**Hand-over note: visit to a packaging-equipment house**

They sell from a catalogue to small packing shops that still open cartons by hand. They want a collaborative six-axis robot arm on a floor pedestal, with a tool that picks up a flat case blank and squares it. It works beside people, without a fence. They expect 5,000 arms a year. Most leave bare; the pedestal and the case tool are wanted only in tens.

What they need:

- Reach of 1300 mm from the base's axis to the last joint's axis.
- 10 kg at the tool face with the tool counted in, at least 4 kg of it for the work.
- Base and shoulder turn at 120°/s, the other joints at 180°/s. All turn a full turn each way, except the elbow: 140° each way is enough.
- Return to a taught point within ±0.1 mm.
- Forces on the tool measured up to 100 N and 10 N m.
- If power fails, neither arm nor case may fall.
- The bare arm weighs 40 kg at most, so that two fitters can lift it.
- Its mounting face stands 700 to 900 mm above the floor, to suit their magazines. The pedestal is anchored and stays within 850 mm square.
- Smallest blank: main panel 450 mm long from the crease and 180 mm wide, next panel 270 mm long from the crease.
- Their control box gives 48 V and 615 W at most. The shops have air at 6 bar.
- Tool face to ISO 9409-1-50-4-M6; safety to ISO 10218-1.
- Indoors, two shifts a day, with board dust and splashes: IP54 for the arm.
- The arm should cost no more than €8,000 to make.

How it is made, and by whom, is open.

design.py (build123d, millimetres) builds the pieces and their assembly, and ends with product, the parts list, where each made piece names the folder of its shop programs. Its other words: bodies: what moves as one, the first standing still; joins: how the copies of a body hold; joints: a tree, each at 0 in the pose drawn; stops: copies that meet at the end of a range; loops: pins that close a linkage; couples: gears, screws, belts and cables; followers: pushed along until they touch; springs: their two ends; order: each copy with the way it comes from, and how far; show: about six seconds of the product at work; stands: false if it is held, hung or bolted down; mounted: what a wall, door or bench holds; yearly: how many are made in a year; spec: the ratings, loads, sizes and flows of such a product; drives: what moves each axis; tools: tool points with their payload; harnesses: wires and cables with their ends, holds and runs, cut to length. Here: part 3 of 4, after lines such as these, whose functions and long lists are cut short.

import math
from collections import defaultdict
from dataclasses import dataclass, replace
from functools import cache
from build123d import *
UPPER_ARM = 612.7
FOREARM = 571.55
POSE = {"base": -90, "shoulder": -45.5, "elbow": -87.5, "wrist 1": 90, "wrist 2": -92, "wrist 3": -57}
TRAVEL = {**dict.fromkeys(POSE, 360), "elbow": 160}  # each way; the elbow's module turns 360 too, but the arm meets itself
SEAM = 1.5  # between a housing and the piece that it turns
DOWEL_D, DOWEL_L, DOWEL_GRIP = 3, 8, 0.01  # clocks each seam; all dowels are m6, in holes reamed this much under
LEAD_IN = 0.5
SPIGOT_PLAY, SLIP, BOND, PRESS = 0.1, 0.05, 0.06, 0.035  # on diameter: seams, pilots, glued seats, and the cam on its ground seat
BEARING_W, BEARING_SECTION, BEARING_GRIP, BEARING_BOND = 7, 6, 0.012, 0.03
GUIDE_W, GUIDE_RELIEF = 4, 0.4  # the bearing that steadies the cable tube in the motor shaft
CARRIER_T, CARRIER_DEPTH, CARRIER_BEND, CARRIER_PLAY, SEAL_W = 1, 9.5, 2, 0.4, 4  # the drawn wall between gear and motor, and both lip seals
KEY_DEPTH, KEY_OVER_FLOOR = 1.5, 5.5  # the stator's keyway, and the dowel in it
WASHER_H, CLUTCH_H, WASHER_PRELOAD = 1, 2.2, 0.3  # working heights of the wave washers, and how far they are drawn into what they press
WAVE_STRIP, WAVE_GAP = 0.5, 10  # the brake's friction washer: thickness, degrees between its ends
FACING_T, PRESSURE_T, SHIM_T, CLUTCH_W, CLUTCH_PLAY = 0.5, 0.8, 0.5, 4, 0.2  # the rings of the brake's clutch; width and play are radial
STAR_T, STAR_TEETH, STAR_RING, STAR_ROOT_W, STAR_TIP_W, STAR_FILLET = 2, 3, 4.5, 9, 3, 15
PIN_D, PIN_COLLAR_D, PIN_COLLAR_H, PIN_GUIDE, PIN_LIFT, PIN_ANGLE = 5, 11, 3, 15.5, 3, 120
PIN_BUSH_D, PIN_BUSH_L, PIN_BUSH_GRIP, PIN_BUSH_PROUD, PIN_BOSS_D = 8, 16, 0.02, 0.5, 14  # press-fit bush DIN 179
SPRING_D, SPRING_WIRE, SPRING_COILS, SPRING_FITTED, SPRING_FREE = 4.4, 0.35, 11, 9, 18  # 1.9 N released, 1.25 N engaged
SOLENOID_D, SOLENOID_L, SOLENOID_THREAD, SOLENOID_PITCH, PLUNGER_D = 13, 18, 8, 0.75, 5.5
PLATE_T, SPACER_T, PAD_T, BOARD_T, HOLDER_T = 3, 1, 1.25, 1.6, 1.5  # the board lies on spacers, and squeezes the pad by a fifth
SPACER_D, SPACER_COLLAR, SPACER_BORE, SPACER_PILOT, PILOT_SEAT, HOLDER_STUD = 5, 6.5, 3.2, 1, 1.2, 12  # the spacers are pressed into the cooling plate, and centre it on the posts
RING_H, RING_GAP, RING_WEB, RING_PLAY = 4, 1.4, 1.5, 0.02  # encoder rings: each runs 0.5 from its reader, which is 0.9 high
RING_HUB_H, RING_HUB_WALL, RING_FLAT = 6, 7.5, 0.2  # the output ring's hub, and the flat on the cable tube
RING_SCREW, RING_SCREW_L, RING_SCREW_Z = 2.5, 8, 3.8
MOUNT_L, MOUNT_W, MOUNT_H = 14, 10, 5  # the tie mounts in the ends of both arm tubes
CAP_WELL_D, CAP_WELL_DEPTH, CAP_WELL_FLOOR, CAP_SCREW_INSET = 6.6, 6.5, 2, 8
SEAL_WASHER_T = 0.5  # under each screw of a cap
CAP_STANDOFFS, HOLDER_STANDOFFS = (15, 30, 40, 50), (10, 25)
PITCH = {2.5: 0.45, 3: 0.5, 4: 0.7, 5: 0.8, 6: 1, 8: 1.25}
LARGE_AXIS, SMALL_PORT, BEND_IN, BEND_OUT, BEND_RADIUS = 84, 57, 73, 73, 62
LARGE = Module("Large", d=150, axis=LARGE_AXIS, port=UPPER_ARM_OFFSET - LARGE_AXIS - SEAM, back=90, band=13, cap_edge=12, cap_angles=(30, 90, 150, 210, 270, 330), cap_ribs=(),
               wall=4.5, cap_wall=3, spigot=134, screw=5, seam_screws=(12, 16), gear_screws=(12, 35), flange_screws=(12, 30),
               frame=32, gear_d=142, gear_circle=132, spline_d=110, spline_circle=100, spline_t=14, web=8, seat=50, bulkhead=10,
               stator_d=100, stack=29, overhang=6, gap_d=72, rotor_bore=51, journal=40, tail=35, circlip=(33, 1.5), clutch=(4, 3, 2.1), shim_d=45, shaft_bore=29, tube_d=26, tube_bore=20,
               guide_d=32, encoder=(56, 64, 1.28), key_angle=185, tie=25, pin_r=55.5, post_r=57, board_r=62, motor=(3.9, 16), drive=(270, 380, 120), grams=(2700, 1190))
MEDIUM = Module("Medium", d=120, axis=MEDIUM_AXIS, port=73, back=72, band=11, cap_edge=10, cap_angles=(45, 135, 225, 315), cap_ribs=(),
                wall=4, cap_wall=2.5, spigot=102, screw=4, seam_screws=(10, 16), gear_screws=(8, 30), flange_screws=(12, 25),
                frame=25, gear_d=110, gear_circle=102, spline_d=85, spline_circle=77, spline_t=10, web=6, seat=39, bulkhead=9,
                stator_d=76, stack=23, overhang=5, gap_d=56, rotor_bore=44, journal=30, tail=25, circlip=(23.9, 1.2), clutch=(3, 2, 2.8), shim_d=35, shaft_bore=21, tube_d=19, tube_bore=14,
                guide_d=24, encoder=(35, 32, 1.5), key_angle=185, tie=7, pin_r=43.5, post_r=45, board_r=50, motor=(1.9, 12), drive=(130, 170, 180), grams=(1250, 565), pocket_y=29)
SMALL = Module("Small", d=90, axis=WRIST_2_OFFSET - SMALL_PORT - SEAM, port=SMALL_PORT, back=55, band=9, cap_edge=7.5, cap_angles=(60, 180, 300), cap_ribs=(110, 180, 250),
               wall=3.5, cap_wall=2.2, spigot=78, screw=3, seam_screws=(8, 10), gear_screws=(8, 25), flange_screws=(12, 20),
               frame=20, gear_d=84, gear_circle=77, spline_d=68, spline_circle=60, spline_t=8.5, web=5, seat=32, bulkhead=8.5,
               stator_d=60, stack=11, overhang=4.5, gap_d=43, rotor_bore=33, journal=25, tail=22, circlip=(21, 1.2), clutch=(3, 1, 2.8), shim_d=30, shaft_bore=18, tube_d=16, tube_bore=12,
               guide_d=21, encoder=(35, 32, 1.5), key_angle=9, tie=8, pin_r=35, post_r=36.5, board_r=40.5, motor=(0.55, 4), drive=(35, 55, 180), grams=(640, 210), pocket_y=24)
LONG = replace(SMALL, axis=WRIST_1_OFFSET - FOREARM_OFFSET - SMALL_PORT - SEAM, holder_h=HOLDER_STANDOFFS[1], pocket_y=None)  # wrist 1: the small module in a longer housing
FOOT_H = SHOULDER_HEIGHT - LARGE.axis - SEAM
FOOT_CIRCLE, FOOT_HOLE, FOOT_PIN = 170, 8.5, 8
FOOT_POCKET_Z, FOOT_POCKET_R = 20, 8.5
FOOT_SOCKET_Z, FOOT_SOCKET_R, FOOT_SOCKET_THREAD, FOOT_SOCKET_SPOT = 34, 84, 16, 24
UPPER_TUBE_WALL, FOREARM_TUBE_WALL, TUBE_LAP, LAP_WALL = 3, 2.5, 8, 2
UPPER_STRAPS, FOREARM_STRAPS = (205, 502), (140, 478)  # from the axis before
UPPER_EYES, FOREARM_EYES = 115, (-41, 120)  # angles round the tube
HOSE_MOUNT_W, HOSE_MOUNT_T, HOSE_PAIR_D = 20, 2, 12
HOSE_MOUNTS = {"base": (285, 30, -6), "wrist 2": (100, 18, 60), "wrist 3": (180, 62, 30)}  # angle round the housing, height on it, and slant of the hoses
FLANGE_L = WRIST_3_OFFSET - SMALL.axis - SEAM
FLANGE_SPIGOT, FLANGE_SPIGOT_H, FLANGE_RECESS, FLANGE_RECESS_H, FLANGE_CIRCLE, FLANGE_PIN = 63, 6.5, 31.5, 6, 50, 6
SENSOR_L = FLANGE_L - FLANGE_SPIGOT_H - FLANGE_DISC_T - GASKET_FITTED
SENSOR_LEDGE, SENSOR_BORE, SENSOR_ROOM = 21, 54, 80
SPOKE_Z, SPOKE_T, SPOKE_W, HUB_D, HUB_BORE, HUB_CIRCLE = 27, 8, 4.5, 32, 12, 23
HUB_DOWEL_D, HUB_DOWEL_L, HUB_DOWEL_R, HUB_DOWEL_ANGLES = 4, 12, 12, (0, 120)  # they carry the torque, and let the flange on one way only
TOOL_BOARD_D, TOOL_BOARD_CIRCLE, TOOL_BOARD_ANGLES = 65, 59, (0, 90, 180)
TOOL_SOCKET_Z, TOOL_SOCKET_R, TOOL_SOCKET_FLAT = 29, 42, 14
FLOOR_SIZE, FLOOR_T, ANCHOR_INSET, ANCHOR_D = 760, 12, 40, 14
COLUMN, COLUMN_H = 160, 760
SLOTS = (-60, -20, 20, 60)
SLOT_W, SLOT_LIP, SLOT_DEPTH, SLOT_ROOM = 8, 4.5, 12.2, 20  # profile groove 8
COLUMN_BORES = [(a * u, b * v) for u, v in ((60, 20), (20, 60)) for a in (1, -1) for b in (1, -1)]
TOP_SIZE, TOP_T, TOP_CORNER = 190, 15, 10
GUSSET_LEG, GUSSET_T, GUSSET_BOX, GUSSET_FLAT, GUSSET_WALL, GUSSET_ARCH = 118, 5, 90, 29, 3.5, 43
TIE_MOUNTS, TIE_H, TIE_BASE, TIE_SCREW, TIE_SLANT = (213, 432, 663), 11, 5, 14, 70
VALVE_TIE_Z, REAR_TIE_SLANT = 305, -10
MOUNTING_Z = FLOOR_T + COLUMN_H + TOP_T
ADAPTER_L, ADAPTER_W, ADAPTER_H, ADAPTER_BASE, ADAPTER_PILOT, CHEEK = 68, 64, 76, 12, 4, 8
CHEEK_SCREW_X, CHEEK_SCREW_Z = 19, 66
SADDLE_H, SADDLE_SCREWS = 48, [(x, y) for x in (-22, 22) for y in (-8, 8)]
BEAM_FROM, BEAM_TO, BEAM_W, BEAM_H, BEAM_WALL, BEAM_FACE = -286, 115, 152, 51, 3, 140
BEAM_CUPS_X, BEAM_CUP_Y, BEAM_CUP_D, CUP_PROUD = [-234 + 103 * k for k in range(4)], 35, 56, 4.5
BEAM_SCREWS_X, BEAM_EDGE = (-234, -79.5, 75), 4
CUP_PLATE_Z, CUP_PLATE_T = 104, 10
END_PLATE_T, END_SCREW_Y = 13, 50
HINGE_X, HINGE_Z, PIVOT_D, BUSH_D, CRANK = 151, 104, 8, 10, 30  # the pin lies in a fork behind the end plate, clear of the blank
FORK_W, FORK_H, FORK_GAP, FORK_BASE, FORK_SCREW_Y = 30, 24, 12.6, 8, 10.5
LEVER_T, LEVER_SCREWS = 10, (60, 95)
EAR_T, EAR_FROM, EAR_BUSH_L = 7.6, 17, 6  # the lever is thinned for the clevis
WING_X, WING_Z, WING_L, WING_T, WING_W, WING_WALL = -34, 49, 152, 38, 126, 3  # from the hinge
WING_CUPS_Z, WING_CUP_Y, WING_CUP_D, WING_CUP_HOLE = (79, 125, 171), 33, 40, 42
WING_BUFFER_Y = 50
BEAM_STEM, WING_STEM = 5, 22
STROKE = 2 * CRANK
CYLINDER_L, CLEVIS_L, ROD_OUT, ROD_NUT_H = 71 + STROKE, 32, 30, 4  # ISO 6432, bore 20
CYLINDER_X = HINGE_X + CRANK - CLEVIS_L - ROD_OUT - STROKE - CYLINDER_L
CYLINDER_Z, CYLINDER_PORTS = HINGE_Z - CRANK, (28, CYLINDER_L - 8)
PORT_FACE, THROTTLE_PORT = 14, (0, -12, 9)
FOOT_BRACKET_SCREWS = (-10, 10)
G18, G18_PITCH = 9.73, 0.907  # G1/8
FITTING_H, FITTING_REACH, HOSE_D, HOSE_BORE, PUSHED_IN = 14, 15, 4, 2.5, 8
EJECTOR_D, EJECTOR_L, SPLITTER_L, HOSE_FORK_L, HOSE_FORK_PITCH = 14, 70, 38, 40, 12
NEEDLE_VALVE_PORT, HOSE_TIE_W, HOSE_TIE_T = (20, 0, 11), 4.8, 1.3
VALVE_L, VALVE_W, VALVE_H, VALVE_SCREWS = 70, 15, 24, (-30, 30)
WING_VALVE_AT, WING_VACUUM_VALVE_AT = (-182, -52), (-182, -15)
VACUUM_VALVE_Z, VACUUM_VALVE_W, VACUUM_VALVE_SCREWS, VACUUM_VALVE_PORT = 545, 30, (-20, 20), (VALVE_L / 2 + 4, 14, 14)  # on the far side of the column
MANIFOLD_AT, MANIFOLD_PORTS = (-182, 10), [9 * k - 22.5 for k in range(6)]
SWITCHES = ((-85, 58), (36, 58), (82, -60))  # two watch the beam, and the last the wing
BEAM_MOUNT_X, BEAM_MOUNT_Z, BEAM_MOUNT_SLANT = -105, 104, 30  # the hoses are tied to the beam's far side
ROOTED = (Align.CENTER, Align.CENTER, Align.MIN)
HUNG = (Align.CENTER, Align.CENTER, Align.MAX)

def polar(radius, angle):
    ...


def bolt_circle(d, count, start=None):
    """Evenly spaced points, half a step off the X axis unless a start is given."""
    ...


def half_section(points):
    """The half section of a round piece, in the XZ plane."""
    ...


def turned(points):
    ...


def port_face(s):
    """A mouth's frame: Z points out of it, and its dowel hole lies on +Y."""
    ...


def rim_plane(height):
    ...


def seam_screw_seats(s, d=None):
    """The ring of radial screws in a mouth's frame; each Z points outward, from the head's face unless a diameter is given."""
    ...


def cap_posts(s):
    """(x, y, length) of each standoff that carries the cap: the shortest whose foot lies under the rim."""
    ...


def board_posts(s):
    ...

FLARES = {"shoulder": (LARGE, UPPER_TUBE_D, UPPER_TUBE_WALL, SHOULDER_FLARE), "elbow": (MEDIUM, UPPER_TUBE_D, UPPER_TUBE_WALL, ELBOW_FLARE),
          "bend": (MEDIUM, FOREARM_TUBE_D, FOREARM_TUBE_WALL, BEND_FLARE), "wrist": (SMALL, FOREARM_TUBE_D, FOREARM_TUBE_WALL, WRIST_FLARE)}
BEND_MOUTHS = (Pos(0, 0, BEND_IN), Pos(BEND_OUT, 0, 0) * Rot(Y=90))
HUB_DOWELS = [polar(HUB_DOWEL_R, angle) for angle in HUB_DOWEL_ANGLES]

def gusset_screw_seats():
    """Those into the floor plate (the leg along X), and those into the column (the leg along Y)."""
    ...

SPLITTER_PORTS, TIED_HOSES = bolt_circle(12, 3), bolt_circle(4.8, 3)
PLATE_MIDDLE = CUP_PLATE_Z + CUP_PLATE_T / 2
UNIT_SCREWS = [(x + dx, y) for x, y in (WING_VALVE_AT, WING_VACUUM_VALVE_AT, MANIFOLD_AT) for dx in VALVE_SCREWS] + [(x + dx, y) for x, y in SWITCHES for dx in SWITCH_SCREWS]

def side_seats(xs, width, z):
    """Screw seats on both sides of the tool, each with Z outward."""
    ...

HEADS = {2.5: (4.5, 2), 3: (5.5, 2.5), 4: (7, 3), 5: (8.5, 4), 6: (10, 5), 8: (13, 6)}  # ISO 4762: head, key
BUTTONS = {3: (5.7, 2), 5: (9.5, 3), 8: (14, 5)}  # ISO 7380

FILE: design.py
def socket_screw(m, length, head, key, depth):
    top = head[-1][1]
    with BuildPart() as screw:
        revolve(half_section([(0, -length), (m, -length, 0.1 * m), *head, (0, top)]), Axis.Z)
        with BuildSketch(Plane.XY.offset(top)):
            RegularPolygon(key / 2, 6, major_radius=False)
        extrude(amount=-depth, mode=Mode.SUBTRACT)
    return screw.part


def make_cap_screw(m, length):
    d, key = HEADS[m]
    return socket_screw(m, length, [(m, 0), (d, 0), (d, m, 0.1 * m)], key, 0.55 * m)


def make_button_screw(m, length):
    d, key = BUTTONS[m]
    return socket_screw(m, length, [(m, 0), (d, 0), (d, 0.08 * m), (1.25 * key, 0.55 * m, 0, -0.6 * d)], key, 0.33 * m)


def make_countersunk_screw(m, length):
    return socket_screw(m, length, [(m, -0.62 * m), (2.24 * m, 0)], (m + 1) / 2, 0.44 * m)


def make_set_screw(m, length):
    return socket_screw(m, length, [(m, 0)], m / 2, 0.8 * m)


def make_shoulder_screw(length):
    """ISO 7379, shoulder 8, M6; the origin is under the head."""
    return socket_screw(6, length + 11, [(6, -length), (PIVOT_D - SLIP, -length), (PIVOT_D - SLIP, 0), (13, 0), (13, 5.5, 0.5)], 4, 3.3)


def make_lock_nut():
    with BuildPart() as nut:
        with BuildSketch():
            RegularPolygon(5, 6, major_radius=False)
        extrude(amount=5.2)
        with Locations((0, 0, 5.2)):
            Cone(4.7, 4, 1.8, align=ROOTED)
        Hole(3)
    return nut.part


def make_rod_nut():
    with BuildPart() as nut:
        with BuildSketch():
            RegularPolygon(6.5, 6, major_radius=False)
        extrude(amount=ROD_NUT_H)
        revolve(half_section([(PIVOT_D, 0), (15.2, 0, 1), (15.2, ROD_NUT_H, 1), (PIVOT_D, ROD_NUT_H)]), Axis.Z, mode=Mode.INTERSECT)
    return nut.part


def make_dowel(d, length):
    return turned([(0, 0), (d, 0, 0.1 * d), (d, length, 0.1 * d), (0, length)])


def make_standoff(length, stud=6):
    with BuildPart() as standoff:
        with BuildSketch():
            RegularPolygon(2.75, 6, major_radius=False)
        extrude(amount=length)
        Cylinder(1.5, stud, align=HUNG)
        with Locations((0, 0, length)):
            Hole(1.5, 7)
    return standoff.part


# ================================================================ the list of pieces
PIECES = {}
HOSE_BLUE, GREY, BLUE, YELLOW, SATIN = "#6f9fe0 plastic", "#7b7e84 paint", "#aedaf2 plastic", "#f5c400 paint", "aluminium"
CAST, WROUGHT, EXTRUDED, HARD = "aluminium A356", "aluminium 6061-T6", "aluminium 6063-T6", "aluminium 7075-T6"
SIZES = (LARGE, MEDIUM, SMALL)


def made(name, material, finish):
    PIECES[name] = {"folder": name.lower().replace(" ", "_"), "material": material, "finish": finish}


def bought(name, sold_as, material, finish, grams, *threads, **more):
    PIECES[name] = {"bought": sold_as, "material": material, "finish": finish, "grams": round(grams, 1), **({"threads": list(threads)} if threads else {}), **more}


def thread(male, d, start, end, at=(0, 0), pitch=None):
    return {"male": male, "d": d, "pitch": pitch or PITCH[d], "from": [*at, start], "to": [*at, end]}


def cross_thread(d, start, end, pitch=None):
    return {"male": False, "d": d, "pitch": pitch or PITCH[d], "from": list(start), "to": list(end)}

def list_module(s):
    """Gears, motors, lip seals and encoder rings are made to the arm maker's order, in frame sizes of the trade."""
    n = s.name
    for name, material, finish in (("housing", CAST, GREY), ("cap", "PP", BLUE), ("cap gasket", "foam", "grey rubber"), ("band", "rubber NBR", "black rubber"),
                                   ("slide ring", "PTFE", "light grey plastic"), ("output flange", HARD, SATIN), ("cable tube", WROUGHT, SATIN),
                                   ("motor shaft", "alloy steel 42CrMo4", "steel"), ("brake star", "alloy steel 42CrMo4", "grey steel"), ("cooling plate", "aluminium 5052-H32", SATIN),
                                   ("thermal pad", "silicone", "#8fa3c8 rubber"), ("drive board", "FR4", "green"), ("cable holder", "galvanised steel DX51D", "zinc steel"),
                                   ("seal carrier", "steel DC01", "grey steel"), ("pressure ring", "stainless spring steel 301", "bright steel")):
        made(f"{n} {name}", material, finish)
    gear, motor = s.grams
    unit = f"strain wave reducer, hollow hat unit {s.frame} with crossed roller bearing, {s.gear_d} across, 101 to 1"
    bought(f"{n} circular spline", unit, "ductile iron", "grey steel", 0.15 * gear)
    bought(f"{n} flexspline", unit, "alloy steel", "bright steel", 0.08 * gear)
    bought(f"{n} wave generator", unit, "bearing steel", "steel", 0.12 * gear)
    bought(f"{n} main bearing outer ring", unit, "bearing steel", "ground steel", 0.39 * gear)
    bought(f"{n} main bearing inner ring", unit, "bearing steel", "ground steel", 0.26 * gear,
           *[thread(False, s.screw, s.race, s.flange_screws[1] + 3, at) for at in bolt_circle(s.spline_circle, s.flange_screws[0], 0)])
    unit = f"frameless torque motor {s.stator_d} x {s.stack}, bore {s.rotor_bore}, with keyway, {s.motor[0]} N m, 48 V, {s.motor[1]} A"
    bought(f"{n} stator", unit, "laminated silicon steel", "steel", 0.43 * motor)
    bought(f"{n} windings", unit, "copper, potted", "copper", 0.29 * motor)
    bought(f"{n} rotor", unit, "steel ring with neodymium magnets", "nickel", 0.28 * motor)
    unit = f"sealed thin section ball bearing {s.journal} x {s.bearing_d} x {BEARING_W}"
    bought(f"{n} shaft bearing inner ring", unit, "bearing steel", "ground steel", 0.34 * s.journal)
    bought(f"{n} shaft bearing outer ring", unit, "bearing steel", "ground steel", 0.5 * s.journal)
    unit = f"sealed thin section ball bearing {s.neck} x {s.guide_d} x {GUIDE_W}"
    bought(f"{n} guide bearing inner ring", unit, "bearing steel", "ground steel", 0.1 * s.neck)
    bought(f"{n} guide bearing outer ring", unit, "bearing steel", "ground steel", 0.15 * s.neck)
    bought(f"{n} preload washer", f"wave spring washer {s.bearing_d - 0.8} x {s.bearing_d - 6} x 0.5, 2.5 high, 75 N at {WASHER_H}", "spring steel", "bright steel", 1.5, flexible=True)
    bought(f"{n} friction washer", f"split wave spring washer {s.tail} x {s.tail + 8} x {WAVE_STRIP}, {s.clutch[0]} waves, {s.clutch[2]} high", "spring steel", "bright steel", s.tail / 18, flexible=True)
    bought(f"{n} facing", f"dry clutch facing {s.tail} x {s.tail + 2 * CLUTCH_W} x {FACING_T}, friction 0.35, 3 MPa", "phenolic laminate", "#4a3b2c plastic", s.tail / 80)
    bought(f"{n} shim", f"shim ring DIN 988 {s.tail} x {s.shim_d} x {SHIM_T}", "steel", "bright steel", s.tail / 16)
    bought(f"{n} circlip", f"shaft circlip DIN 471 {s.tail} x {s.circlip[1]}, groove {s.circlip[0]} x {s.circlip[1] + 0.1:.1f}", "spring steel", "blackened spring steel", s.tail / 12)
    bought(f"{n} lip seal", f"rotary shaft seal {s.spigot} x {s.gear_d} x {SEAL_W}, nbr", "rubber", "black rubber", s.spigot / 10)
    bought(f"{n} inner seal", f"rotary shaft seal {s.land} x {s.bearing_d} x {SEAL_W}, nbr, without spring", "rubber", "black rubber", s.land / 12)
    # The field of such fine poles falls to a tenth with each millimetre: across the board, a reader gets under 0.2% from the other ring.
    tracks = f"absolute, nonius tracks of {s.encoder[1]} and {s.encoder[1] - 1} pole pairs, poles {s.encoder[2]} wide"
    bought(f"{n} motor encoder ring", f"magnetic encoder ring {s.ring_d} x {s.tail} x {RING_H}, {tracks}", "steel with a ferrite track", "blackened steel", s.ring_d**2 / 68)
    bought(f"{n} output encoder ring", f"magnetic encoder ring {s.ring_d} x {s.neck} x {RING_HUB_H}, {tracks}", "steel with a ferrite track", "blackened steel", s.ring_d - 4,
           cross_thread(RING_SCREW, (0, s.neck / 2 + RING_HUB_WALL, RING_SCREW_Z), (0, s.neck / 2, RING_SCREW_Z)))


for size in SIZES:
    list_module(size)
for names, material, finish in ((("Wrist 1 housing", "Elbow bend"), CAST, GREY), (("Foot",), CAST, SATIN), (("Sensor body", "Tool flange"), HARD, SATIN),
                                (("Shoulder flare", "Elbow flare", "Bend flare", "Wrist flare", "Upper arm tube", "Forearm tube"), WROUGHT, SATIN),
                                (("Floor plate", "Top plate", "Cup plate", "End plate"), WROUGHT, SATIN), (("Column", "Gusset"), EXTRUDED, SATIN),
                                (("Tool adapter", "Beam saddle", "Hinge fork", "Wing lever"), WROUGHT, YELLOW), (("Beam", "Wing"), EXTRUDED, YELLOW),
                                (("Brake pin",), "alloy steel 42CrMo4", "steel"), (("Brake spring",), "spring steel", "steel"), (("Board spacer",), "brass C360", "brass"),
                                (("Flange gasket",), "foam", "grey rubber"), (("Tool board",), "FR4", "green")):
    for name in names:
        made(name, material, finish)
SOLENOID = "tubular push solenoid 12 V, 24 ohm, stroke 3, 2.4 N at the start; 3 N held at half the voltage, 1.5 W, continuous duty"
CYLINDER = "round air cylinder 20 x 60, ISO 6432, 188 N at 6 bar"
bought("Brake solenoid", SOLENOID, "steel and copper", "zinc steel", 13, thread(True, SOLENOID_THREAD, 0, -PLATE_T, pitch=SOLENOID_PITCH))
bought("Solenoid plunger", SOLENOID, "steel", "steel", 2)
bought("Pin bush", f"press-fit bush DIN 179 A {PIN_D} x {PIN_BUSH_D} x {PIN_BUSH_L}, hardened and ground", "hardened steel", "ground steel", 3.8)
bought("Tie mount", f"bonded cable tie mount {MOUNT_L} x {MOUNT_W}, curved base", "PA6", "white plastic", 0.4)
for lengths, stud in ((HOLDER_STANDOFFS, HOLDER_STUD), (CAP_STANDOFFS, 6)):
    for length in lengths:
        bought(f"Standoff {length}", f"brass spacer bolt M3, {length} long, stud {stud}, tapped 7 deep", "brass", "brass", 0.22 * length, thread(True, 3, 0, -stud), thread(False, 3, length, length - 7))
bought("Gauge foil", "strain gauge foil, eight half bridges of 350 ohm gauges", "polyimide", "#b5762a plastic", 0.3)
bought("Tool socket", "circular connector M8, 8 pins, panel, front mount, 30 V, 1.5 A", "brass", "nickel", 6, thread(True, 8, 0, -10, pitch=1))
bought("Base socket", "circular connector M17, 5 pins, panel, front mount, with tie bar, 60 V, 20 A", "brass", "nickel", 30, thread(True, FOOT_SOCKET_THREAD, 0, -14, pitch=1.5),
       thread(True, 17, 6, 16, pitch=1))
bought("Base plug", "circular cable plug M17, 5 pins, angled, 60 V, 20 A", "zinc", "grey plastic", 55, thread(False, 17, -7, 0, pitch=1))  # its coupling nut is one with it
for m in (5, 8):
    bought(f"Slot nut M{m}", f"slide-in groove block M{m}, 22 long, for profile groove 8", "mild steel", "zinc steel", 13, thread(False, m, 1.2, -6.4))
bought("Tie block", "cross cable tie block for profile groove 8", "PA6", "white plastic", 4)
bought("Upper arm strap", "hook-and-loop hose strap 25 x 400", "fabric", "black fabric", 12)
bought("Forearm strap", "hook-and-loop hose strap 25 x 330", "fabric", "black fabric", 10)
bought("Slanted forearm strap", "hook-and-loop hose strap 25 x 330, with an eye that can be turned and locked", "fabric", "black fabric", 10)
for name in (*HOSE_MOUNTS, "beam"):
    bought(f"{name.capitalize()} hose mount", f"cable tie mount {HOSE_MOUNT_W} x {HOSE_MOUNT_W}, pliable base with acrylic foam adhesive", "PA6", "black plastic", 1)
bought("Hose fork", "push-in Y connector, one 10 mm tube to two of 6 mm", "PBT", "white plastic", 14)
for name, d, wall, grams, kind, material in (("Beam cup", BEAM_CUP_D, CUP_PLATE_T, 16, "nitrile", "rubber NBR"), ("Wing cup", WING_CUP_D, WING_WALL, 30, "polyurethane", "TPU")):
    unit = f"vacuum suction cup {d} mm with bellows, {kind}, on a G1/8 male stem"
    bought(name, unit, material, "black rubber", d / 3.5)
    bought(f"{name} stem", unit, "brass", "brass", grams, thread(True, G18, 0, -wall - 6, pitch=G18_PITCH))
bought("Cup elbow", "push-in elbow G1/8 female, 4 mm tube, swivelling", "PBT and brass", "white plastic", 11, thread(False, G18, 0, 7.5, pitch=G18_PITCH))
bought("Cup tee", "push-in tee G1/8 female, 4 mm tube, swivelling", "PBT and brass", "white plastic", 13, thread(False, G18, 0, 7.5, pitch=G18_PITCH))
bought("Ejector", "in-line vacuum ejector, push-in 4 mm, 75 kPa at 5 bar", "PA6", "#2fae57 plastic", 12)
bought("Ejector clip", "self-adhesive clip for a 14 mm tube", "PA6", "black plastic", 2)
bought("Hose splitter", "push-in splitter, one 4 mm tube to three", "PBT", "white plastic", 10)
bought("Needle valve", "manual pneumatic needle valve, plug-in elbow, 4 mm stem, push-in 4 mm", "PBT and brass", "black plastic", 12)
bought("Hose tie", f"cable tie 100 x {HOSE_TIE_W}", "PA6", "#2554b0 plastic", 0.4)
bought("Wing valve", "miniature pneumatic solenoid valve 5/2, spring return, push-in 6 and 4 mm, 24 V DC, 1 W", "aluminium and PBT", "light grey plastic", 65)
bought("Wing vacuum valve", "miniature pneumatic solenoid valve 3/2, direct acting, push-in 4 mm, 24 V DC, 2 W, open at rest", "aluminium and PBT", "light grey plastic", 55)
bought("Vacuum valve", "miniature pneumatic solenoid valve 3/2, push-in 6 mm, 24 V DC, 1 W, open at rest, with moulded cable", "aluminium and PBT", "black plastic", 85)
bought("Air manifold", "push-in manifold block, one inlet for 6 mm tube, five outlets for 4 mm", "PBT", "white plastic", 28)
bought("Vacuum switch", "vacuum switch 24 V, PNP, 0 to -100 kPa, two push-in ports", "PBT", "black plastic", 15)
bought("Wing vacuum switch", "vacuum switch 24 V, PNP, 0 to -100 kPa, one push-in port", "PBT", "black plastic", 15)
bought("Air cylinder", CYLINDER, "stainless steel 304 and aluminium", SATIN, 175, *[cross_thread(G18, (PORT_FACE, 0, z), (PORT_FACE - 7, 0, z), G18_PITCH) for z in CYLINDER_PORTS])
bought("Throttle", "throttle for both ways of flow, G1/8 banjo, push-in 4 mm", "PBT and brass", "black plastic", 13, thread(True, G18, 0, -5, pitch=G18_PITCH))
bought("Piston rod", CYLINDER, "stainless steel", "chrome", 68, thread(True, 8, CYLINDER_L + ROD_OUT + STROKE - 6, CYLINDER_L + ROD_OUT + STROKE + 14))
bought("Rod clevis", "rod clevis ISO 8140 M8, 8 mm gap", "steel", "zinc steel", 37, thread(False, 8, -CLEVIS_L, -2 * PIVOT_D))
bought("Cylinder foot", "clevis foot for a 20 mm ISO 6432 cylinder", "steel", "zinc steel", 75)
bought("Hinge bush", "flanged composite bush 8 x 10 x 5.5, flange 15", "steel lined with bronze and PTFE", "zinc steel", 1.8)
bought("Ear bush", "plain composite bush 8 x 10 x 6", "steel lined with bronze and PTFE", "zinc steel", 1.2)
bought("Seal washer", "self-retaining nylon sealing washer 3 x 6 x 0.5", "PA6", "white plastic", 0.1)
PIECES["Wing buffer"] = {"bought": "FOOT 10x3", "finish": "black rubber"}
for length in (16, 25, 30):
    bought(f"Shoulder screw {length}", f"fitted pivot screw, ground shank 8 x {length}, thread M6 x 11, 12.9", "alloy steel 12.9", "blackened steel", 7 + 0.4 * length, thread(True, 6, -length, -length - 11))
PIECES["Lock nut"] = {"bought": "ISO7040 M6"}
PIECES["Rod nut"] = {"bought": "ISO4035 M8"}
for d, length in ((DOWEL_D, DOWEL_L), (HUB_DOWEL_D, HUB_DOWEL_L), (FLANGE_PIN, 12), (FOOT_PIN, 20)):
    PIECES[f"Dowel {d}x{length}"] = {"bought": f"ISO2338 {d}x{length}"}

# ================================================================ where each copy sits, and when it goes in
SEATS, BODIES = defaultdict(list), defaultdict(list)
JOINS, JOINTS, COUPLES, FOLLOWERS, DRIVES, STOPS, SPRINGS, ORDER = [], [], [], [], [], [], [], []
STANDARDS = {"Cap": "ISO4762", "Button": "ISO7380", "Countersunk": "ISO10642", "Set": "ISO4026"}  # all go in with thread locker; those of the gears and the sensor's hub are 12.9
FLIP = Rot(Y=180)
UP, DOWN = (0, 0, 1), (0, 0, -1)

FOOT = Pos(0, 0, MOUNTING_Z)
BASE = FOOT * Pos(0, 0, FOOT_H + SEAM) * Rot(Z=POSE["base"] - 90)
SHOULDER = BASE * port_face(LARGE) * Pos(0, 0, SEAM) * Rot(Z=POSE["shoulder"] - 90)
ELBOW = SHOULDER * Pos(UPPER_ARM, 0, LARGE.axis - MEDIUM.axis) * Rot(Z=180)
BEND = ELBOW * Pos(0, 0, -SEAM - BEND_IN) * Rot(Z=180 + POSE["elbow"])
WRIST_1 = BEND * Pos(FOREARM, 0, LONG.axis) * FLIP
WRIST_2 = WRIST_1 * Pos(0, 0, -SEAM) * Rot(Z=90 - POSE["wrist 1"]) * port_face(SMALL).inverse()
WRIST_3 = WRIST_2 * Pos(0, 0, -SEAM) * Rot(Z=180 - POSE["wrist 2"]) * port_face(SMALL).inverse()
SENSOR = WRIST_3 * Pos(0, 0, -SEAM) * Rot(Z=90 - POSE["wrist 3"]) * Rot(X=180)
TOOL = SENSOR * Pos(0, 0, FLANGE_L)
WING = TOOL * Pos(HINGE_X, 0, HINGE_Z)
RAM = TOOL * Pos(CYLINDER_X, 0, CYLINDER_Z) * Rot(Y=90)


def point(frame, x=0, y=0, z=0):
    return [round(v, 4) for v in (frame * Pos(x, y, z)).position]


def way(frame, x=0, y=0, z=1):
    return [round(v, 7) for v in ((frame * Pos(x, y, z)).position - frame.position).normalized()]


def led(frame, *spots):
    return [point(frame, *spot) for spot in spots]


def place_of(copy):
    piece, number = copy.rsplit("-", 1)
    return SEATS[piece][int(number) - 1]


def toward(start, end):
    """A frame at the start whose Z points to the end."""
    return Plane(start, z_dir=Vector(end) - Vector(start)).location


def seat(piece, body, *places):
    """Places copies of a piece on a body, and gives their names."""
    names = [f"{piece}-{len(SEATS[piece]) + k + 1}" for k in range(len(places))]
    SEATS[piece] += places
    BODIES[body] += names
    return names


def put(copies, frame, side=UP, travel=40):
    return {"put": copies, "from": way(frame, *side), "travel": travel}


def aside(name, steps, frame, side=UP, travel=40):
    """Builds a group on the bench, and puts it in."""
    return [{"group": name, "steps": steps}, put([f"@{name}"], frame, side, travel)]


def join(first, second, how):
    JOINS.extend([a, b, how] for a in first for b in second)


def screws(kind, m, length, body, places, travel=None):
    """Seats screws, and gives a step for each direction that they are driven from."""
    piece = f"{kind} screw M{m}x{length}"
    PIECES[piece] = {"bought": f"{STANDARDS[kind]} M{m}x{length}", "finish": "blackened steel" if (kind, m) == ("Button", 5) else "zinc steel"}
    steps = defaultdict(list)
    for name, place in zip(seat(piece, body, *places), places):
        steps[tuple(way(place))].append(name)
    return [{"put": names, "from": list(side), "travel": travel or length + 5} for side, names in steps.items()]


def dowel(s, face, body, spigot):
    pin = seat(f"Dowel {DOWEL_D}x{DOWEL_L}", body, face * Pos(0, s.dowel_r, 5 - s.band - DOWEL_L))
    join(pin, spigot, "press")
    return put(pin, face, DOWN, 15)


def close_seam(s, face, body, owner):
    """Drives the ring of screws at a mouth, and stretches the band over them."""
    ring = seat(f"{s.name} band", body, face * Pos(0, 0, -s.band))
    join(ring, owner, "press")  # held by its own stretch
    return [*screws("Countersunk", s.screw, s.seam_screws[1], body, [face * at for at in seam_screw_seats(s)]), {"put": ring, "in_place": "opened"}]


def build_joint(name, s, frame, case, output, face):
    """One module: its housing is on the body case, and its output goes into the mouth at face on the body output. Gives its copies by kind, and its steps."""
    spin, catch, got = f"{name} rotor", f"{name} brake pin", {"size": s, "frame": frame, "case": case}
    flange, brake, reach = face * Pos(0, 0, SEAM), frame * Pos(*polar(s.pin_r, PIN_ANGLE)), s.axis + s.back + 20

    def fit(kind, body, z=0, on=frame):
        got[kind] = seat(f"{s.name} {kind}", body, on * Pos(0, 0, z))
        return got[kind]

    def bearing(body, z):
        return fit("shaft bearing inner ring", spin, z) + fit("shaft bearing outer ring", body, z)

    shell = got["housing"] = seat("Wrist 1 housing" if s is LONG else f"{s.name} housing", case, frame)
    # The rear bearing is pressed and bonded on the shaft and bonded into the housing, and takes the gear's thrust both ways; the front one floats on the preload washer.
    shaft, rear, front = fit("motor shaft", spin), bearing(case, s.deck), bearing(output, s.web - BEARING_W)
    guide = fit("guide bearing inner ring", output, s.guide_z) + fit("guide bearing outer ring", spin, s.guide_z)
    key = seat(f"Dowel {DOWEL_D}x{DOWEL_L}", case, frame * Pos(s.stator_d / 2 - KEY_DEPTH + 0.2, 0, s.key_z) * Rot(Y=90))
    gear = fit("flexspline", case) + fit("main bearing outer ring", case) + fit("main bearing inner ring", output, on=flange) + fit("circular spline", output, on=flange) + fit("wave generator", spin)
    bush, pin = seat("Pin bush", case, brake * Pos(0, 0, s.pin_z)), seat("Brake pin", catch, brake * Pos(0, 0, s.pin_z))
    spring_z, coil = s.pin_z - PIN_GUIDE - SPRING_FITTED, frame * Pos(*polar(s.solenoid_r, PIN_ANGLE), s.plate_z + PLATE_T)
    spring = seat("Brake spring", case, brake * Pos(0, 0, spring_z))
    solenoid = got["solenoid"] = seat("Brake solenoid", case, coil)
    plunger = seat("Solenoid plunger", f"{name} plunger", coil)
    facings = fit("facing", spin, s.star_z - FACING_T) + fit("facing", spin, s.star_z + STAR_T)
    posts = [frame * Pos(x, y, s.board_top) for x, y in board_posts(s)]
    spacers = seat("Board spacer", case, *[at * Pos(0, 0, -BOARD_T - SPACER_T) for at in posts])
    flat = frame * Rot(Z=s.key_angle - 90)
    seal_steps = [{"put": fit("seal carrier", case, s.seat)}, put(fit("inner seal", case, -s.seal_z - SEAL_W, frame * FLIP), frame)]
    rotor_steps = [{"put": shaft}, put(fit("rotor", spin, s.stack_z), frame, UP, reach), put(rear, frame), *aside(f"{name} seal", seal_steps, frame, DOWN, reach),
                   put(gear, frame, DOWN, reach), put(front, frame, DOWN)]
    tube_steps = [{"put": fit("cable tube", output, on=flat)}, put(guide, frame, DOWN, reach)]
    output_steps = [{"put": fit("output flange", output, on=flange)}, put(fit("preload washer", output, s.web - BEARING_W - WASHER_H), frame),
                    *aside(f"{name} tube", tube_steps, frame), dowel(s, face, output, got["output flange"])]
    plate_steps = [{"put": fit("cooling plate", case, s.plate_z)}, put(spacers, frame), put(solenoid + plunger, frame)]
    star_steps = [{"put": fit("brake star", spin, s.star_z)}, put(facings[:1], frame, DOWN), put(facings[1:], frame)]
    # The holder goes on once the plugs of the feed have passed the tube; the wires are then tied to its tab.
    got["holder steps"] = [put(fit("cable holder", case, s.board_top + s.holder_h), frame, UP, reach), *screws("Button", 3, 8, case, [at * Pos(0, 0, s.holder_h + HOLDER_T) for at in posts[:2]], reach)]
    got["steps"] = [
        {"put": shell},
        put(bush, frame, UP, reach),
        put(key, frame, (1, 0, 0), s.port),
        put(fit("stator", case, s.stack_z) + fit("windings", case, s.stack_z), frame, DOWN, reach),
        *aside(f"{name} gear and rotor", rotor_steps, frame, DOWN, reach),
        *screws("Cap", s.screw, s.gear_screws[1], case, [frame * Pos(x, y, s.race + 1.5) * FLIP for x, y in bolt_circle(s.gear_circle, s.gear_screws[0])], reach),
        put(fit("lip seal", case, 0.6), frame, DOWN),
        *aside(f"{name} output", output_steps, frame, DOWN, reach),
        *screws("Cap", s.screw, s.flange_screws[1], output, [flange * Pos(x, y, 1) * FLIP for x, y in bolt_circle(s.spline_circle, s.flange_screws[0], 0)], reach),
        *aside(f"{name} star", star_steps, frame, UP, reach),
        put(fit("pressure ring", spin, s.pressure_z), frame, UP, reach),
        *[put(fit("friction washer", spin, s.pressure_z + PRESSURE_T - WASHER_PRELOAD + k * WAVE_STRIP), frame, UP, reach) for k in range(s.clutch[1])],
        put(fit("shim", spin, s.shim_z), frame, UP, reach),
        put(fit("circlip", spin, s.shim_z + SHIM_T), frame, UP, reach),
        put(fit("motor encoder ring", spin, s.board_z - RING_GAP - RING_H), frame, UP, reach),
        put(spring, frame, UP, reach),
        put(pin, frame, UP, reach),
        *aside(f"{name} brake", plate_steps, frame, UP, reach),
        put(fit("thermal pad", case, s.board_z - SPACER_T), frame, UP, reach),
        put(fit("drive board", case, s.board_z), frame, UP, reach),
        put(seat(f"Standoff {s.holder_h}", case, *posts[:2]), frame, UP, reach),
        *screws("Cap", 3, 12, case, posts[2:], reach),
        put(fit("output encoder ring", output, s.ring_z, flat), frame, UP, reach),
        *screws("Set", RING_SCREW, RING_SCREW_L, output, [flat * Pos(0, s.neck / 2 - RING_FLAT + RING_SCREW_L, s.ring_z + RING_SCREW_Z) * Rot(X=-90)], s.port)]
    join(got["stator"] + rear[1:], shell, "glue")
    join(got["seal carrier"], got["flexspline"], "glue")
    join(got["inner seal"], got["seal carrier"], "press")
    join(guide[:1], got["cable tube"], "press")
    join(spacers, got["cooling plate"], "press")
    join(got["rotor"] + got["motor encoder ring"] + rear[:1], shaft, "glue")
    join(got["wave generator"] + rear[:1] + front[:1], shaft, "press")
    join(got["cable tube"], got["output flange"], "glue")
    join(got["lip seal"] + key + bush, shell, "press")
    join(got["circlip"], shaft, "snap")
    join(facings, got["brake star"], "glue")
    axis = {"type": "hinge", "at": point(frame), "axis": way(frame, z=-1 if name.startswith("wrist") else 1)}
    on, moves = (output, case) if s is LARGE else (case, output)
    JOINTS.extend([{"name": name, "on": on, "moves": moves, **axis, "range": [-TRAVEL[name] - POSE[name], TRAVEL[name] - POSE[name]]},
                   {"name": spin, "on": case, "moves": spin, **axis},
                   # The pin is drawn released: its solenoid holds it down while the arm has power, and the spring lifts it between the star's teeth.
                   {"name": f"{name} brake", "type": "slide", "on": case, "moves": f"{name} plunger", "at": point(coil), "axis": way(frame), "range": [0, PIN_LIFT]},
                   {"name": catch, "type": "slide", "on": case, "moves": catch, "at": point(brake, z=s.deck), "axis": way(frame), "range": [0, PIN_LIFT]}])
    FOLLOWERS.append({"joint": catch, "between": pin + plunger, "toward": 1})
    COUPLES.append({"follows": spin, "drive": name, "ratio": -101 if s is LARGE else 101, "between": got["wave generator"] + got["flexspline" if s is LARGE else "circular spline"], "unit": True})
    DRIVES.append({"joint": name, "by": got["stator"] + got["rotor"], "rated": s.drive[0], "peak": s.drive[1], "speed": s.drive[2], "brake": True})
    STOPS.extend({"joint": f"{name} brake", "at": at, "between": plunger + solenoid} for at in (0, PIN_LIFT))
    SPRINGS.append({"copy": spring[0], "from": [case, point(brake, z=spring_z)], "to": [catch, point(brake, z=spring_z + SPRING_FITTED)]})
    fit("slide ring", output, on=face)
    return got


AXES = {"base": build_joint("base", LARGE, BASE, "base link", "stand", FOOT * Pos(0, 0, FOOT_H)),
        "shoulder": build_joint("shoulder", LARGE, SHOULDER, "upper arm", "base link", BASE * port_face(LARGE)),
        "elbow": build_joint("elbow", MEDIUM, ELBOW, "upper arm", "forearm", BEND * BEND_MOUTHS[0]),
        "wrist 1": build_joint("wrist 1", LONG, WRIST_1, "forearm", "wrist 1 link", WRIST_2 * port_face(SMALL)),
        "wrist 2": build_joint("wrist 2", SMALL, WRIST_2, "wrist 1 link", "wrist 2 link", WRIST_3 * port_face(SMALL)),
        "wrist 3": build_joint("wrist 3", SMALL, WRIST_3, "wrist 2 link", "tool", SENSOR * Rot(X=180))}


TIE_BLOCKS = [Pos(SLOTS[0], -COLUMN / 2, z) * Rot(X=90) * Rot(Z=90) for z in TIE_MOUNTS]
REAR_TIE_BLOCK = Rot(Z=-90) * TIE_BLOCKS[2]  # the service loop of the hoses hangs from it
VALVE_TIE_BLOCK, VACUUM_VALVE = (Pos(-COLUMN / 2, y, z) * Rot(Y=-90) for y, z in ((SLOTS[0], VALVE_TIE_Z), (SLOTS[0], VACUUM_VALVE_Z)))


def build_stand():
    world = Pos()
    ORDER.extend([{"put": seat("Floor plate", "stand", world)}, put(seat("Column", "stand", Pos(0, 0, FLOOR_T)), world)])
    into_floor, into_column = gusset_screw_seats()
    for turn in (0, 90, 180, 270):
        corner = Rot(Z=turn) * Pos(COLUMN / 2, 0, FLOOR_T) * Rot(X=90)
        nuts = seat("Slot nut M8", "stand", *[corner * at * Pos(0, 0, -GUSSET_T - SLOT_LIP) * Rot(Z=90) for at in into_column])
        ORDER.extend([put(nuts, world, UP, COLUMN_H), put(seat("Gusset", "stand", corner), corner, (1, 0, 0)),
                      *screws("Button", 8, 16, "stand", [corner * at for at in into_column + into_floor], GUSSET_LEG)])
    for at in TIE_BLOCKS + [REAR_TIE_BLOCK, VALVE_TIE_BLOCK]:
        ORDER.extend([put(seat("Slot nut M5", "stand", at * Pos(TIE_SCREW, 0, -SLOT_LIP)), world, UP, COLUMN_H), put(seat("Tie block", "stand", at), at),
                      *screws("Cap", 5, 16, "stand", [at * Pos(TIE_SCREW, 0, TIE_BASE)])])
    holes = [VACUUM_VALVE * Pos(x, 0) for x in VACUUM_VALVE_SCREWS]
    ORDER.extend([*[put(seat("Slot nut M5", "stand", at * Pos(0, 0, -SLOT_LIP)), world, UP, COLUMN_H) for at in holes], put(seat("Vacuum valve", "stand", VACUUM_VALVE), VACUUM_VALVE),
                  *screws("Cap", 5, 35, "stand", [at * Pos(0, 0, VALVE_H) for at in holes])])
    top, pins = seat("Top plate", "stand", FOOT * Pos(0, 0, -TOP_T)), seat(f"Dowel {FOOT_PIN}x20", "stand", *[FOOT * Pos(x, y, -13) for x, y in bolt_circle(FOOT_CIRCLE, 2)])
    join(pins, top, "press")
    socket = FOOT * Pos(-FOOT_SOCKET_R, 0, FOOT_SOCKET_Z) * Rot(Y=-90)
    ORDER.extend([put(top, world), *screws("Cap", 8, 25, "stand", [FOOT * Pos(x, y, -8.5) for x, y in COLUMN_BORES]), put(pins, world), put(seat("Foot", "stand", FOOT), world),
                  *screws("Cap", 8, 35, "stand", [FOOT * Pos(x, y, FOOT_POCKET_Z) for x, y in bolt_circle(FOOT_CIRCLE, 4)], FOOT_H),
                  put(seat("Base socket", "stand", socket), socket), put(seat("Base plug", "stand", socket * Pos(0, 0, 16)), socket)])


def mount(name, side, face, body, owner):
    """Brings a module to the arm, and closes the seam at that mouth."""
    got = AXES[name]
    ORDER.extend([*aside(f"{name} joint", got["steps"], face, side, 60), *close_seam(got["size"], face, body, owner)])


def build_tube(name, body, near, far, faces, owner):
    """Welds a tube to its two flares, and screws it into the mouth at the near end."""
    s, d, wall, length = FLARES[near]
    ends = [seat(f"{end.capitalize()} flare", body, face) for end, face in zip((near, far), faces)]
    tube = seat(name, body, faces[0] * Pos(0, 0, length))
    join(ends[0] + ends[1], tube, "weld")
    steps = [{"put": ends[0]}, put(tube, faces[0]), put(ends[1], faces[0]), dowel(s, faces[0], body, ends[0]), dowel(FLARES[far][0], faces[1], body, ends[1])]
    for kind, face, flared in zip((near, far), faces, ends):
        turn = Rot(Z=180 * (kind == "bend"))  # toward the cap, or toward the outside of the bend
        saddle = seat("Tie mount", body, face * turn * Pos(wall + LAP_WALL - d / 2, 0, FLARES[kind][3] + TUBE_LAP - MOUNT_L / 2 - LEAD_IN) * Rot(Y=90))
        join(saddle, flared, "glue")
        steps.append({"put": saddle, "path": [[15 * v for v in way(face * turn, 1, 0, 0)], [70 * v for v in way(face, *DOWN)]]})
    ORDER.extend([*aside(name, steps, faces[0]), *close_seam(s, faces[0], body, owner)])


def build_arm():
    base, shoulder, elbow, wrist_1, wrist_2, wrist_3 = AXES.values()
    ORDER.append(put(base["slide ring"], BASE))
    mount("base", UP, FOOT * Pos(0, 0, FOOT_H), "stand", ["Foot-1"])
    ORDER.append(put(shoulder["slide ring"], SHOULDER))
    mount("shoulder", UP, BASE * port_face(LARGE), "base link", base["housing"])
    build_tube("Upper arm tube", "upper arm", "shoulder", "elbow", (SHOULDER * port_face(LARGE), ELBOW * port_face(MEDIUM)), shoulder["housing"])
    mount("elbow", DOWN, ELBOW * port_face(MEDIUM), "upper arm", elbow["housing"])
    bend = seat("Elbow bend", "forearm", BEND)
    ORDER.extend([put(elbow["slide ring"], ELBOW, DOWN), put(bend, ELBOW, DOWN), *close_seam(MEDIUM, BEND * BEND_MOUTHS[0], "forearm", bend)])
    build_tube("Forearm tube", "forearm", "bend", "wrist", (BEND * BEND_MOUTHS[1], WRIST_1 * port_face(LONG)), bend)
    for name in ("wrist 1", "wrist 2", "wrist 3"):
        got = AXES[name]
        mount(name, DOWN, got["frame"] * port_face(got["size"]), got["case"], got["housing"])
        ORDER.append(put(got["slide ring"], got["frame"], DOWN))
    body, foil = seat("Sensor body", "tool", SENSOR), seat("Gauge foil", "tool", SENSOR * Pos(0, 0, SPOKE_Z) * FLIP)
    join(foil, body, "glue")
    socket = SENSOR * Pos(0, -TOOL_SOCKET_R, TOOL_SOCKET_Z) * Rot(X=90)
    flange = seat("Tool flange", "tool", TOOL)
    pins = seat(f"Dowel {HUB_DOWEL_D}x{HUB_DOWEL_L}", "tool", *[SENSOR * Pos(x, y, SPOKE_Z + SPOKE_T - HUB_DOWEL_L / 2) for x, y in HUB_DOWELS])
    join(pins, flange, "press")
    steps = [{"put": body}, put(foil, SENSOR, DOWN), put(seat("Flange gasket", "tool", SENSOR * Pos(0, 0, SENSOR_L)), SENSOR),
             *aside("tool flange", [{"put": flange}, put(pins, SENSOR, DOWN)], SENSOR),
             *screws("Cap", 4, 16, "tool", [SENSOR * Pos(x, y, SPOKE_Z) * FLIP for x, y in bolt_circle(HUB_CIRCLE, 6)], 50),
             put(seat("Tool socket", "tool", socket), socket), put(seat("Tool board", "tool", SENSOR * Pos(0, 0, SENSOR_LEDGE) * FLIP), SENSOR, DOWN),
             *screws("Cap", 2.5, 6, "tool", [SENSOR * Pos(*polar(TOOL_BOARD_CIRCLE / 2, angle), SENSOR_LEDGE - BOARD_T) * FLIP for angle in TOOL_BOARD_ANGLES], 40)]
    ORDER.extend([*aside("force sensor", steps, SENSOR), *close_seam(SMALL, SENSOR * Rot(X=180), "tool", body)])
    for name, got in AXES.items():
        s, centre = got["size"], got["frame"] * Pos(0, 0, got["size"].axis)
        gasket = seat(f"{s.name} cap gasket", got["case"], centre * rim_plane(s.rim).location)
        join(gasket, got["housing"], "glue")
        ORDER.extend([*got["holder steps"], *[put(seat(f"Standoff {length}", got["case"], centre * Pos(x, y, s.cap_seat - length)), centre, UP, 70) for x, y, length in cap_posts(s)],
                      put(gasket, centre, UP, 70), put(seat(f"{s.name} cap", got["case"], centre), centre, UP, 70)])
        for k, (x, y, _) in enumerate(cap_posts(s), 1):
            well = centre * Pos(x, y, s.cap_seat + CAP_WELL_FLOOR)
            screw = screws("Button", 3, 8, got["case"], [well * Pos(0, 0, SEAL_WASHER_T)])[0]["put"]
            ORDER.extend(aside(f"{name} cap screw {k}", [{"put": screw}, put(seat("Seal washer", got["case"], well), centre, DOWN, 12)], centre, UP, 70))


CLIPS = [Pos(-8, ADAPTER_W / 2, 38) * Rot(X=-90) * Rot(Z=12), Pos(0, ADAPTER_W / 2 - CHEEK, 28) * Rot(X=90)]
BEAM_EJECTORS = [toward((-85, -170, 124), (-154, -170, 134)), toward((-165, 30, 13), (-208, 30, 67)),
                 CLIPS[0] * Pos(EJECTOR_L / 2, 0, 2 + EJECTOR_D / 2) * Rot(Y=-90), CLIPS[1] * Pos(-25, 0, 2 + EJECTOR_D / 2) * Rot(Y=90)]
WING_EJECTORS = [toward((162, 129, 70), (95, 110, 74)), toward((157, 145, 76), (90, 126, 80)), toward((180, 144, 89), (114, 123, 96))]

TEES = ((1, -90), (-1, -90), (1, 180), (1, -90))  # side and turn of each pair's tee on the beam
SPLITTER = toward((183, 172, -33), (191, 168, 4))
NEEDLE_VALVE = SPLITTER * FLIP * Rot(Z=-30)
HOSE_TIES = [toward((52, 97, 81), (87, 117, 79)), toward((193, 158, 47), (196, 166, 12)) * Rot(Z=90)]
HOSE_FORK = toward((-136, -100, 308), (-124, -100, 346))
STRAPS = [*[SHOULDER * Pos(x, 0, LARGE.axis) * Rot(Y=90) * Rot(Z=UPPER_EYES) for x in UPPER_STRAPS],
          *[BEND * Pos(x, 0, 0) * Rot(Y=90) * Rot(Z=turn) for x, turn in zip(FOREARM_STRAPS, FOREARM_EYES)]]


def pivot(length, body, place):
    """A shoulder screw through the middle of a fork, and its nut."""
    return [put(seat(f"Shoulder screw {length}", body, place * Pos(0, 0, length / 2)), place, UP, 45), put(seat("Lock nut", body, place * FLIP * Pos(0, 0, length / 2)), place, DOWN, 15)]


def cups(name, body, tees, elbows, length, wall):
    """Each cup's stem passes the wall, and its fitting is the nut behind it."""
    places = tees + elbows
    backs = [at * Rot(X=180) * Pos(0, 0, wall) for at in places]
    return [*[put(seat(f"{name} stem", body, at) + seat(name, body, at * Pos(0, 0, length)), at, UP, 60) for at in places],
            put(seat("Cup tee", body, *backs[:len(tees)]) + seat("Cup elbow", body, *backs[len(tees):]), backs[0])]


HOSES = {}


def hang(name, body, first, second, bends, spots, finish):
    """A short hose that carries an in-line unit. Each end is a copy and the frame of its port."""
    (near, fitting), (far, unit) = first, second
    HOSES[name] = (fitting.inverse() * unit, *bends, *[(fitting.inverse() * Pos(*spot)).position for spot in spots])
    PIECES[name] = {"bought": f"polyurethane air hose {HOSE_D} x {HOSE_BORE}, cut as {name.lower()}", "material": "TPU", "finish": finish, "tube": HOSE_D}
    hose = seat(name, body, fitting)
    join(hose, [near, far], "press")  # pushed in, and gripped by each port's toothed collet
    ORDER.append({"put": hose, "in_place": "threaded"})
    return hose


def through_tie(tie, place, straight):
    return led(WING * HOSE_TIES[tie], *[(*TIED_HOSES[place], z) for z in (-straight, straight)])


def hang_ejectors():
    """The wing's loop of hoses stands out sideways, so that it passes the forearm as the wing opens."""
    suction = {1: (2, (25, 35, 80), led(TOOL, (-240, -100, 95))), 2: (1, (13, 17, 12), led(TOOL, (-268, 64, 84), (-268, 30, 77))),
               5: (5, (25, 10, 4), through_tie(0, 1, 8)), 6: (6, (20, 12, 10), through_tie(0, 2, 14)), 7: (7, (16, 12, 4), through_tie(0, 0, 14))}
    air = {5: ("Splitter hose", (20, 10, 6), through_tie(1, 2, 14)), 6: ("Ejector hose 6", (25, 24, 20), through_tie(1, 0, 8)), 7: ("Ejector hose 7", (20, 20, 24), through_tie(1, 1, 8))}
    hoses = []
    for number, (tee, bends, spots) in suction.items():
        ejector, fitting, on_wing = f"Ejector-{number}", f"Cup tee-{tee}", number in air
        inlet = place_of(ejector) * Pos(0, 0, EJECTOR_L)
        hoses += hang(f"Suction hose {number}", "wing" if on_wing else "tool", (fitting, place_of(fitting) * Pos(-FITTING_REACH, 0, FITTING_H) * Rot(Y=-90)), (ejector, inlet),
                      bends, spots, HOSE_BLUE if on_wing else "#dfe6ee plastic")
        ORDER.append(put([ejector], inlet, DOWN, 12))
    splitter, valve = seat("Hose splitter", "wing", WING * SPLITTER), seat("Needle valve", "wing", WING * NEEDLE_VALVE)
    for at, (number, (name, bends, spots)) in zip(SPLITTER_PORTS, air.items()):
        ejector = f"Ejector-{number}"
        hoses += hang(name, "wing", (ejector, place_of(ejector) * FLIP), (splitter[0], WING * SPLITTER * Pos(*at, SPLITTER_L)), bends, spots, HOSE_BLUE)
    ties = seat("Hose tie", "wing", *[WING * at for at in HOSE_TIES])
    join(valve, splitter, "press")  # a collet likewise
    join(ties[:1], hoses[2:5], "tie")
    join(ties[1:], hoses[5:], "tie")
    ORDER.extend([put(splitter, WING * SPLITTER, DOWN, 12), put(valve, WING * NEEDLE_VALVE, UP, 12), {"put": ties, "in_place": "wound"}])


def stick_hose_mounts():
    """One for each link that has no strap."""
    spots = {}
    for name, (angle, height, slant) in HOSE_MOUNTS.items():
        got = AXES[name]
        spots[name] = got["case"], got["housing"], got["frame"] * Rot(Z=angle) * Pos(got["size"].r, 0, height) * Rot(Y=90) * Rot(Z=slant)
    spots["beam"] = "tool", ["Beam-1"], TOOL * Pos(BEAM_MOUNT_X, -BEAM_W / 2, BEAM_MOUNT_Z) * Rot(X=90) * Rot(Z=BEAM_MOUNT_SLANT)
    for name, (body, owner, place) in spots.items():
        pad = seat(f"{name.capitalize()} hose mount", body, place)
        join(pad, owner, "glue")
        ORDER.append(put(pad, place, UP, 20))


def build_tool():
    back, front = TOOL * Pos(0, 0, CUP_PLATE_Z), TOOL * Pos(0, 0, CUP_PLATE_Z + CUP_PLATE_T)
    over, across = Rot(X=180), Rot(X=-90)
    adapter, pin = seat("Tool adapter", "tool", TOOL), seat(f"Dowel {FLANGE_PIN}x12", "tool", TOOL * Pos(0, -FLANGE_CIRCLE / 2, -6))
    clips = seat("Ejector clip", "tool", *[TOOL * at for at in CLIPS])
    ejectors = seat("Ejector", "tool", *[TOOL * at for at in BEAM_EJECTORS]) + seat("Ejector", "wing", *[WING * at for at in WING_EJECTORS])
    join(pin, adapter, "press")
    join(clips, adapter, "glue")
    JOINS.extend([clip, ejector, "clamp"] for clip, ejector in zip(clips, ejectors[2:]))
    ORDER.extend([*aside("adapter", [{"put": adapter}, put(pin, TOOL, DOWN)], TOOL),
                  *screws("Cap", 6, 20, "tool", [TOOL * Pos(x, y, ADAPTER_BASE) for x, y in bolt_circle(FLANGE_CIRCLE, 4)], ADAPTER_H),
                  put(clips, TOOL, (1, 0, 0), 70), *[put([name], TOOL * at, (1, 0, 0), 90) for name, at in zip(ejectors[2:], CLIPS)]])

    beam_cups = cups("Beam cup", "tool", *[[front * Pos(x, kind * side * BEAM_CUP_Y) * Rot(Z=kind * side * turn) for x, (side, turn) in zip(BEAM_CUPS_X, TEES)] for kind in (1, -1)], BEAM_STEM, CUP_PLATE_T)
    lever = seat("Wing lever", "wing", WING * Rot(X=90))
    bushes = seat("Hinge bush", "wing", *[WING * at for at in side_seats((0,), LEVER_T, 0)])
    ear = seat("Ear bush", "wing", WING * Pos(CRANK, -EAR_BUSH_L / 2, -CRANK) * across)
    buffers = seat("Wing buffer", "wing", *[WING * Pos(WING_X + WING_T / 2, y, WING_Z + WING_L) * over for y in (-WING_BUFFER_Y, WING_BUFFER_Y)])
    join(bushes + ear, lever, "press")
    join(buffers, ["Wing-1"], "glue")
    inside = WING_X + WING_T - WING_WALL
    stems = [WING * Pos(inside, side * WING_CUP_Y, z) * Rot(Y=-90) * Rot(Z=-90 * side) for side in (1, -1) for z in WING_CUPS_Z]
    wing = [{"put": lever}, put(bushes[:1] + ear, WING, (0, 1, 0)), put(bushes[1:], WING, (0, -1, 0)), put(seat("Wing", "wing", WING), WING, (-1, 0, 0)),
            *screws("Cap", 5, 12, "wing", [WING * Pos(inside, 0, z) * Rot(Y=-90) for z in LEVER_SCREWS], 50),
            put(buffers, WING),
            *cups("Wing cup", "wing", stems[:4], stems[4:], WING_STEM, WING_WALL)]  # the fourth tee leads to the wing's vacuum switch

    end, cylinder, rod = TOOL * Pos(BEAM_TO, 0, 0), seat("Air cylinder", "cylinder", RAM), seat("Piston rod", "rod", RAM)
    hinge = [{"put": seat("End plate", "tool", end * Pos(0, 0, BEAM_FACE - BEAM_H / 2))}, put(seat("Hinge fork", "tool", end * Pos(END_PLATE_T, 0, HINGE_Z) * Rot(Y=90)), RAM),
             *screws("Cap", 5, 16, "tool", [end * Pos(6, y, HINGE_Z) * Rot(Y=-90) for y in (-FORK_SCREW_Y, FORK_SCREW_Y)])]
    units = [name for piece, spots in (("Wing valve", [WING_VALVE_AT]), ("Wing vacuum valve", [WING_VACUUM_VALVE_AT]), ("Air manifold", [MANIFOLD_AT]), ("Vacuum switch", SWITCHES[:2]), ("Wing vacuum switch", SWITCHES[2:]))
             for name in seat(piece, "tool", *[back * Pos(*at) * over for at in spots])]
    crank = WING * Pos(CRANK, 0, -CRANK)
    clevis = crank * Rot(Y=90)
    rear, fore = (RAM * Pos(PORT_FACE, 0, z) * Rot(Y=90) for z in CYLINDER_PORTS)
    ram = [{"put": cylinder + rod}, put(seat("Rod nut", "rod", clevis * Pos(0, 0, -CLEVIS_L - ROD_NUT_H)), RAM), put(seat("Rod clevis", "rod", clevis), RAM),
           put(seat("Throttle", "cylinder", rear, fore), fore)]
    beam = [{"put": seat("Cup plate", "tool", back)},
            put(seat("Beam saddle", "tool", back * over) + seat("Cylinder foot", "tool", back * Pos(CYLINDER_X, 0) * over) + units, TOOL, DOWN),
            *screws("Cap", 6, 20, "tool", [front * Pos(*at) for at in SADDLE_SCREWS]),
            *screws("Cap", 6, 12, "tool", [back * Pos(CYLINDER_X + x, 0, -4) * over for x in FOOT_BRACKET_SCREWS], 50),
            *screws("Cap", 3, 30, "tool", [back * Pos(x, y, -VALVE_H) * over for x, y in UNIT_SCREWS]),
            *beam_cups,
            *aside("hinge", hinge, RAM), *screws("Cap", 5, 25, "tool", [end * Pos(END_PLATE_T, y, PLATE_MIDDLE) * Rot(Y=90) for y in (-END_SCREW_Y, END_SCREW_Y)]),
            *aside("cylinder", ram, TOOL, DOWN, 60),
            *pivot(25, "tool", RAM * across * over),
            put(seat("Beam", "tool", TOOL * Pos(0, 0, BEAM_FACE) * over), TOOL, UP, 70),
            *screws("Button", 5, 12, "tool", [TOOL * at for at in side_seats(BEAM_SCREWS_X, BEAM_W, PLATE_MIDDLE)]),
            *aside("wing", wing, RAM, UP, 80), *pivot(30, "tool", WING * across), *pivot(16, "rod", crank * across)]
    ORDER.extend([*aside("beam", beam, TOOL, UP, 60),
                  *screws("Countersunk", 5, 16, "tool", [TOOL * at for at in side_seats((-CHEEK_SCREW_X, CHEEK_SCREW_X), ADAPTER_W, CHEEK_SCREW_Z)])])
    straps = seat("Upper arm strap", "upper arm", *STRAPS[:2]), seat("Forearm strap", "forearm", STRAPS[2]) + seat("Slanted forearm strap", "forearm", STRAPS[3])
    join(straps[0], ["Upper arm tube-1"], "tie")  # all four are closed by hook and loop
    join(straps[1], ["Forearm tube-1"], "tie")
    stick_hose_mounts()
    hang_ejectors()
    ORDER.extend([{"put": straps[0] + straps[1], "in_place": "wound"}, put(seat("Hose fork", "stand", HOSE_FORK), HOSE_FORK)])  # the fork hangs in its three hoses, and counts to the stand
    JOINTS.extend([{"name": "wing", "type": "hinge", "on": "tool", "moves": "wing", "at": point(WING), "axis": way(WING * across), "range": [0, 90]},
                   {"name": "cylinder swing", "type": "hinge", "on": "tool", "moves": "cylinder", "at": point(RAM), "axis": way(RAM * across)},
                   {"name": "stroke", "type": "slide", "on": "cylinder", "moves": "rod", "at": point(RAM, z=CYLINDER_L), "axis": way(RAM), "range": [-STROKE, 0]}])
    STOPS.extend({"joint": "wing", "at": at, "between": rod + cylinder} for at in (0, 90))
    DRIVES.append({"joint": "wing", "by": cylinder + rod, "rated": 4.7, "peak": 5.6, "speed": 180})


build_stand()
build_arm()
build_tool()


# ================================================================ wiring and hoses
# Supply rails. The control box, with its stop button and contactors, stands apart. On a stop the motors first brake the arm, and then the box takes the 48 V away.
# On each board either processor alone cuts the bridge and drops the brake: on the box's word, when that word stays away, or when the two disagree.
#   48 V, 12.8 A: control box (15 A fuse) > robot cable > base socket > J1 of the boards of base, shoulder and elbow, and on from their J2
#   48 V, 5 A: 6.3 A fuse on the elbow's board > the three wrists; 48 V, 0.4 A: 1 A fuse on the board of wrist 3 > its J4 > J1 of the tool board
#   12 V, 0.7 A at most: LM5164 on each drive board, for its gate drivers and brake; 5 V, 0.2 A by a second switcher, for the encoders; 3.3 V, 0.07 A from that, for processors and bus
#   24 V, 0.6 A and 3.3 V, 0.1 A: two LM5164 on the tool board, for the tool socket and for the gauges
# Each motor hangs on its board's bridge (J5). Its amps are those in a phase; the bus gives only what the joint's power asks, 0.9 A for a shoulder that holds its rated torque.
# At top speed the large motor's own voltage is 42 V at its crest, between two leads.
# The box shares its 615 W among the joints, so rated torque and top speed are not asked together: the shoulder lifts 270 N m at up to 80 degrees a second, and 180 N m at 120.
# Each brake solenoid (J6) pulls in on the full 12 V, and is then held at half of it by its switch.
# The resistor that takes what the motors give back is in the box, on the arm's side of the contactors; the cable's screen earths the arm through the base socket's shell.
# The RS-485 bus runs J3 > J4 from board to board. The gauges reach J3 of the tool board, whose amplifiers are set for 200 N and 27 N m at once; the wing's two valves and the vacuum switches reach its J2 by the tool cable.
# TO0 sinks the coil that folds the wing, and TO1 the coil that shuts off the wing's vacuum. The vacuum valve on the column hangs on a 24 V output of the control box, by the valve cable.
# Each feed is wrapped in self-fusing silicone tape and tied fast on both sides of its joint, so that neither twist nor pull reaches a plug. Its poles are shared among thin wires, which twist further:
# a full turn asks 142 mm of the AWG20 and 105 mm of the AWG24, and they have 160 and 107 mm on the axis alone.
HARNESSES = []
WRIST_FUSE, TOOL_FUSE = 6.3, 1  # A
FEEDS = {**dict.fromkeys(("base", "shoulder", "elbow"), (3, 20, 12.8)), **dict.fromkeys(("wrist 1", "wrist 2", "wrist 3"), (2, 24, 5)), "tool": (1, 26, 0.4)}  # wires to a pole, AWG, A in all
WIRE_D = {20: 1.35, 24: 1, 26: 0.87}
FUSED = {"wrist 1": "+48V_WRIST>+48V", "tool": "+48V_TOOL>+48V"}
PHASE_AWG = {"Large": 14, "Medium": 16, "Small": 20}  # large and medium boards have the 16 A kind of terminal block, MSTB 2,5 HC
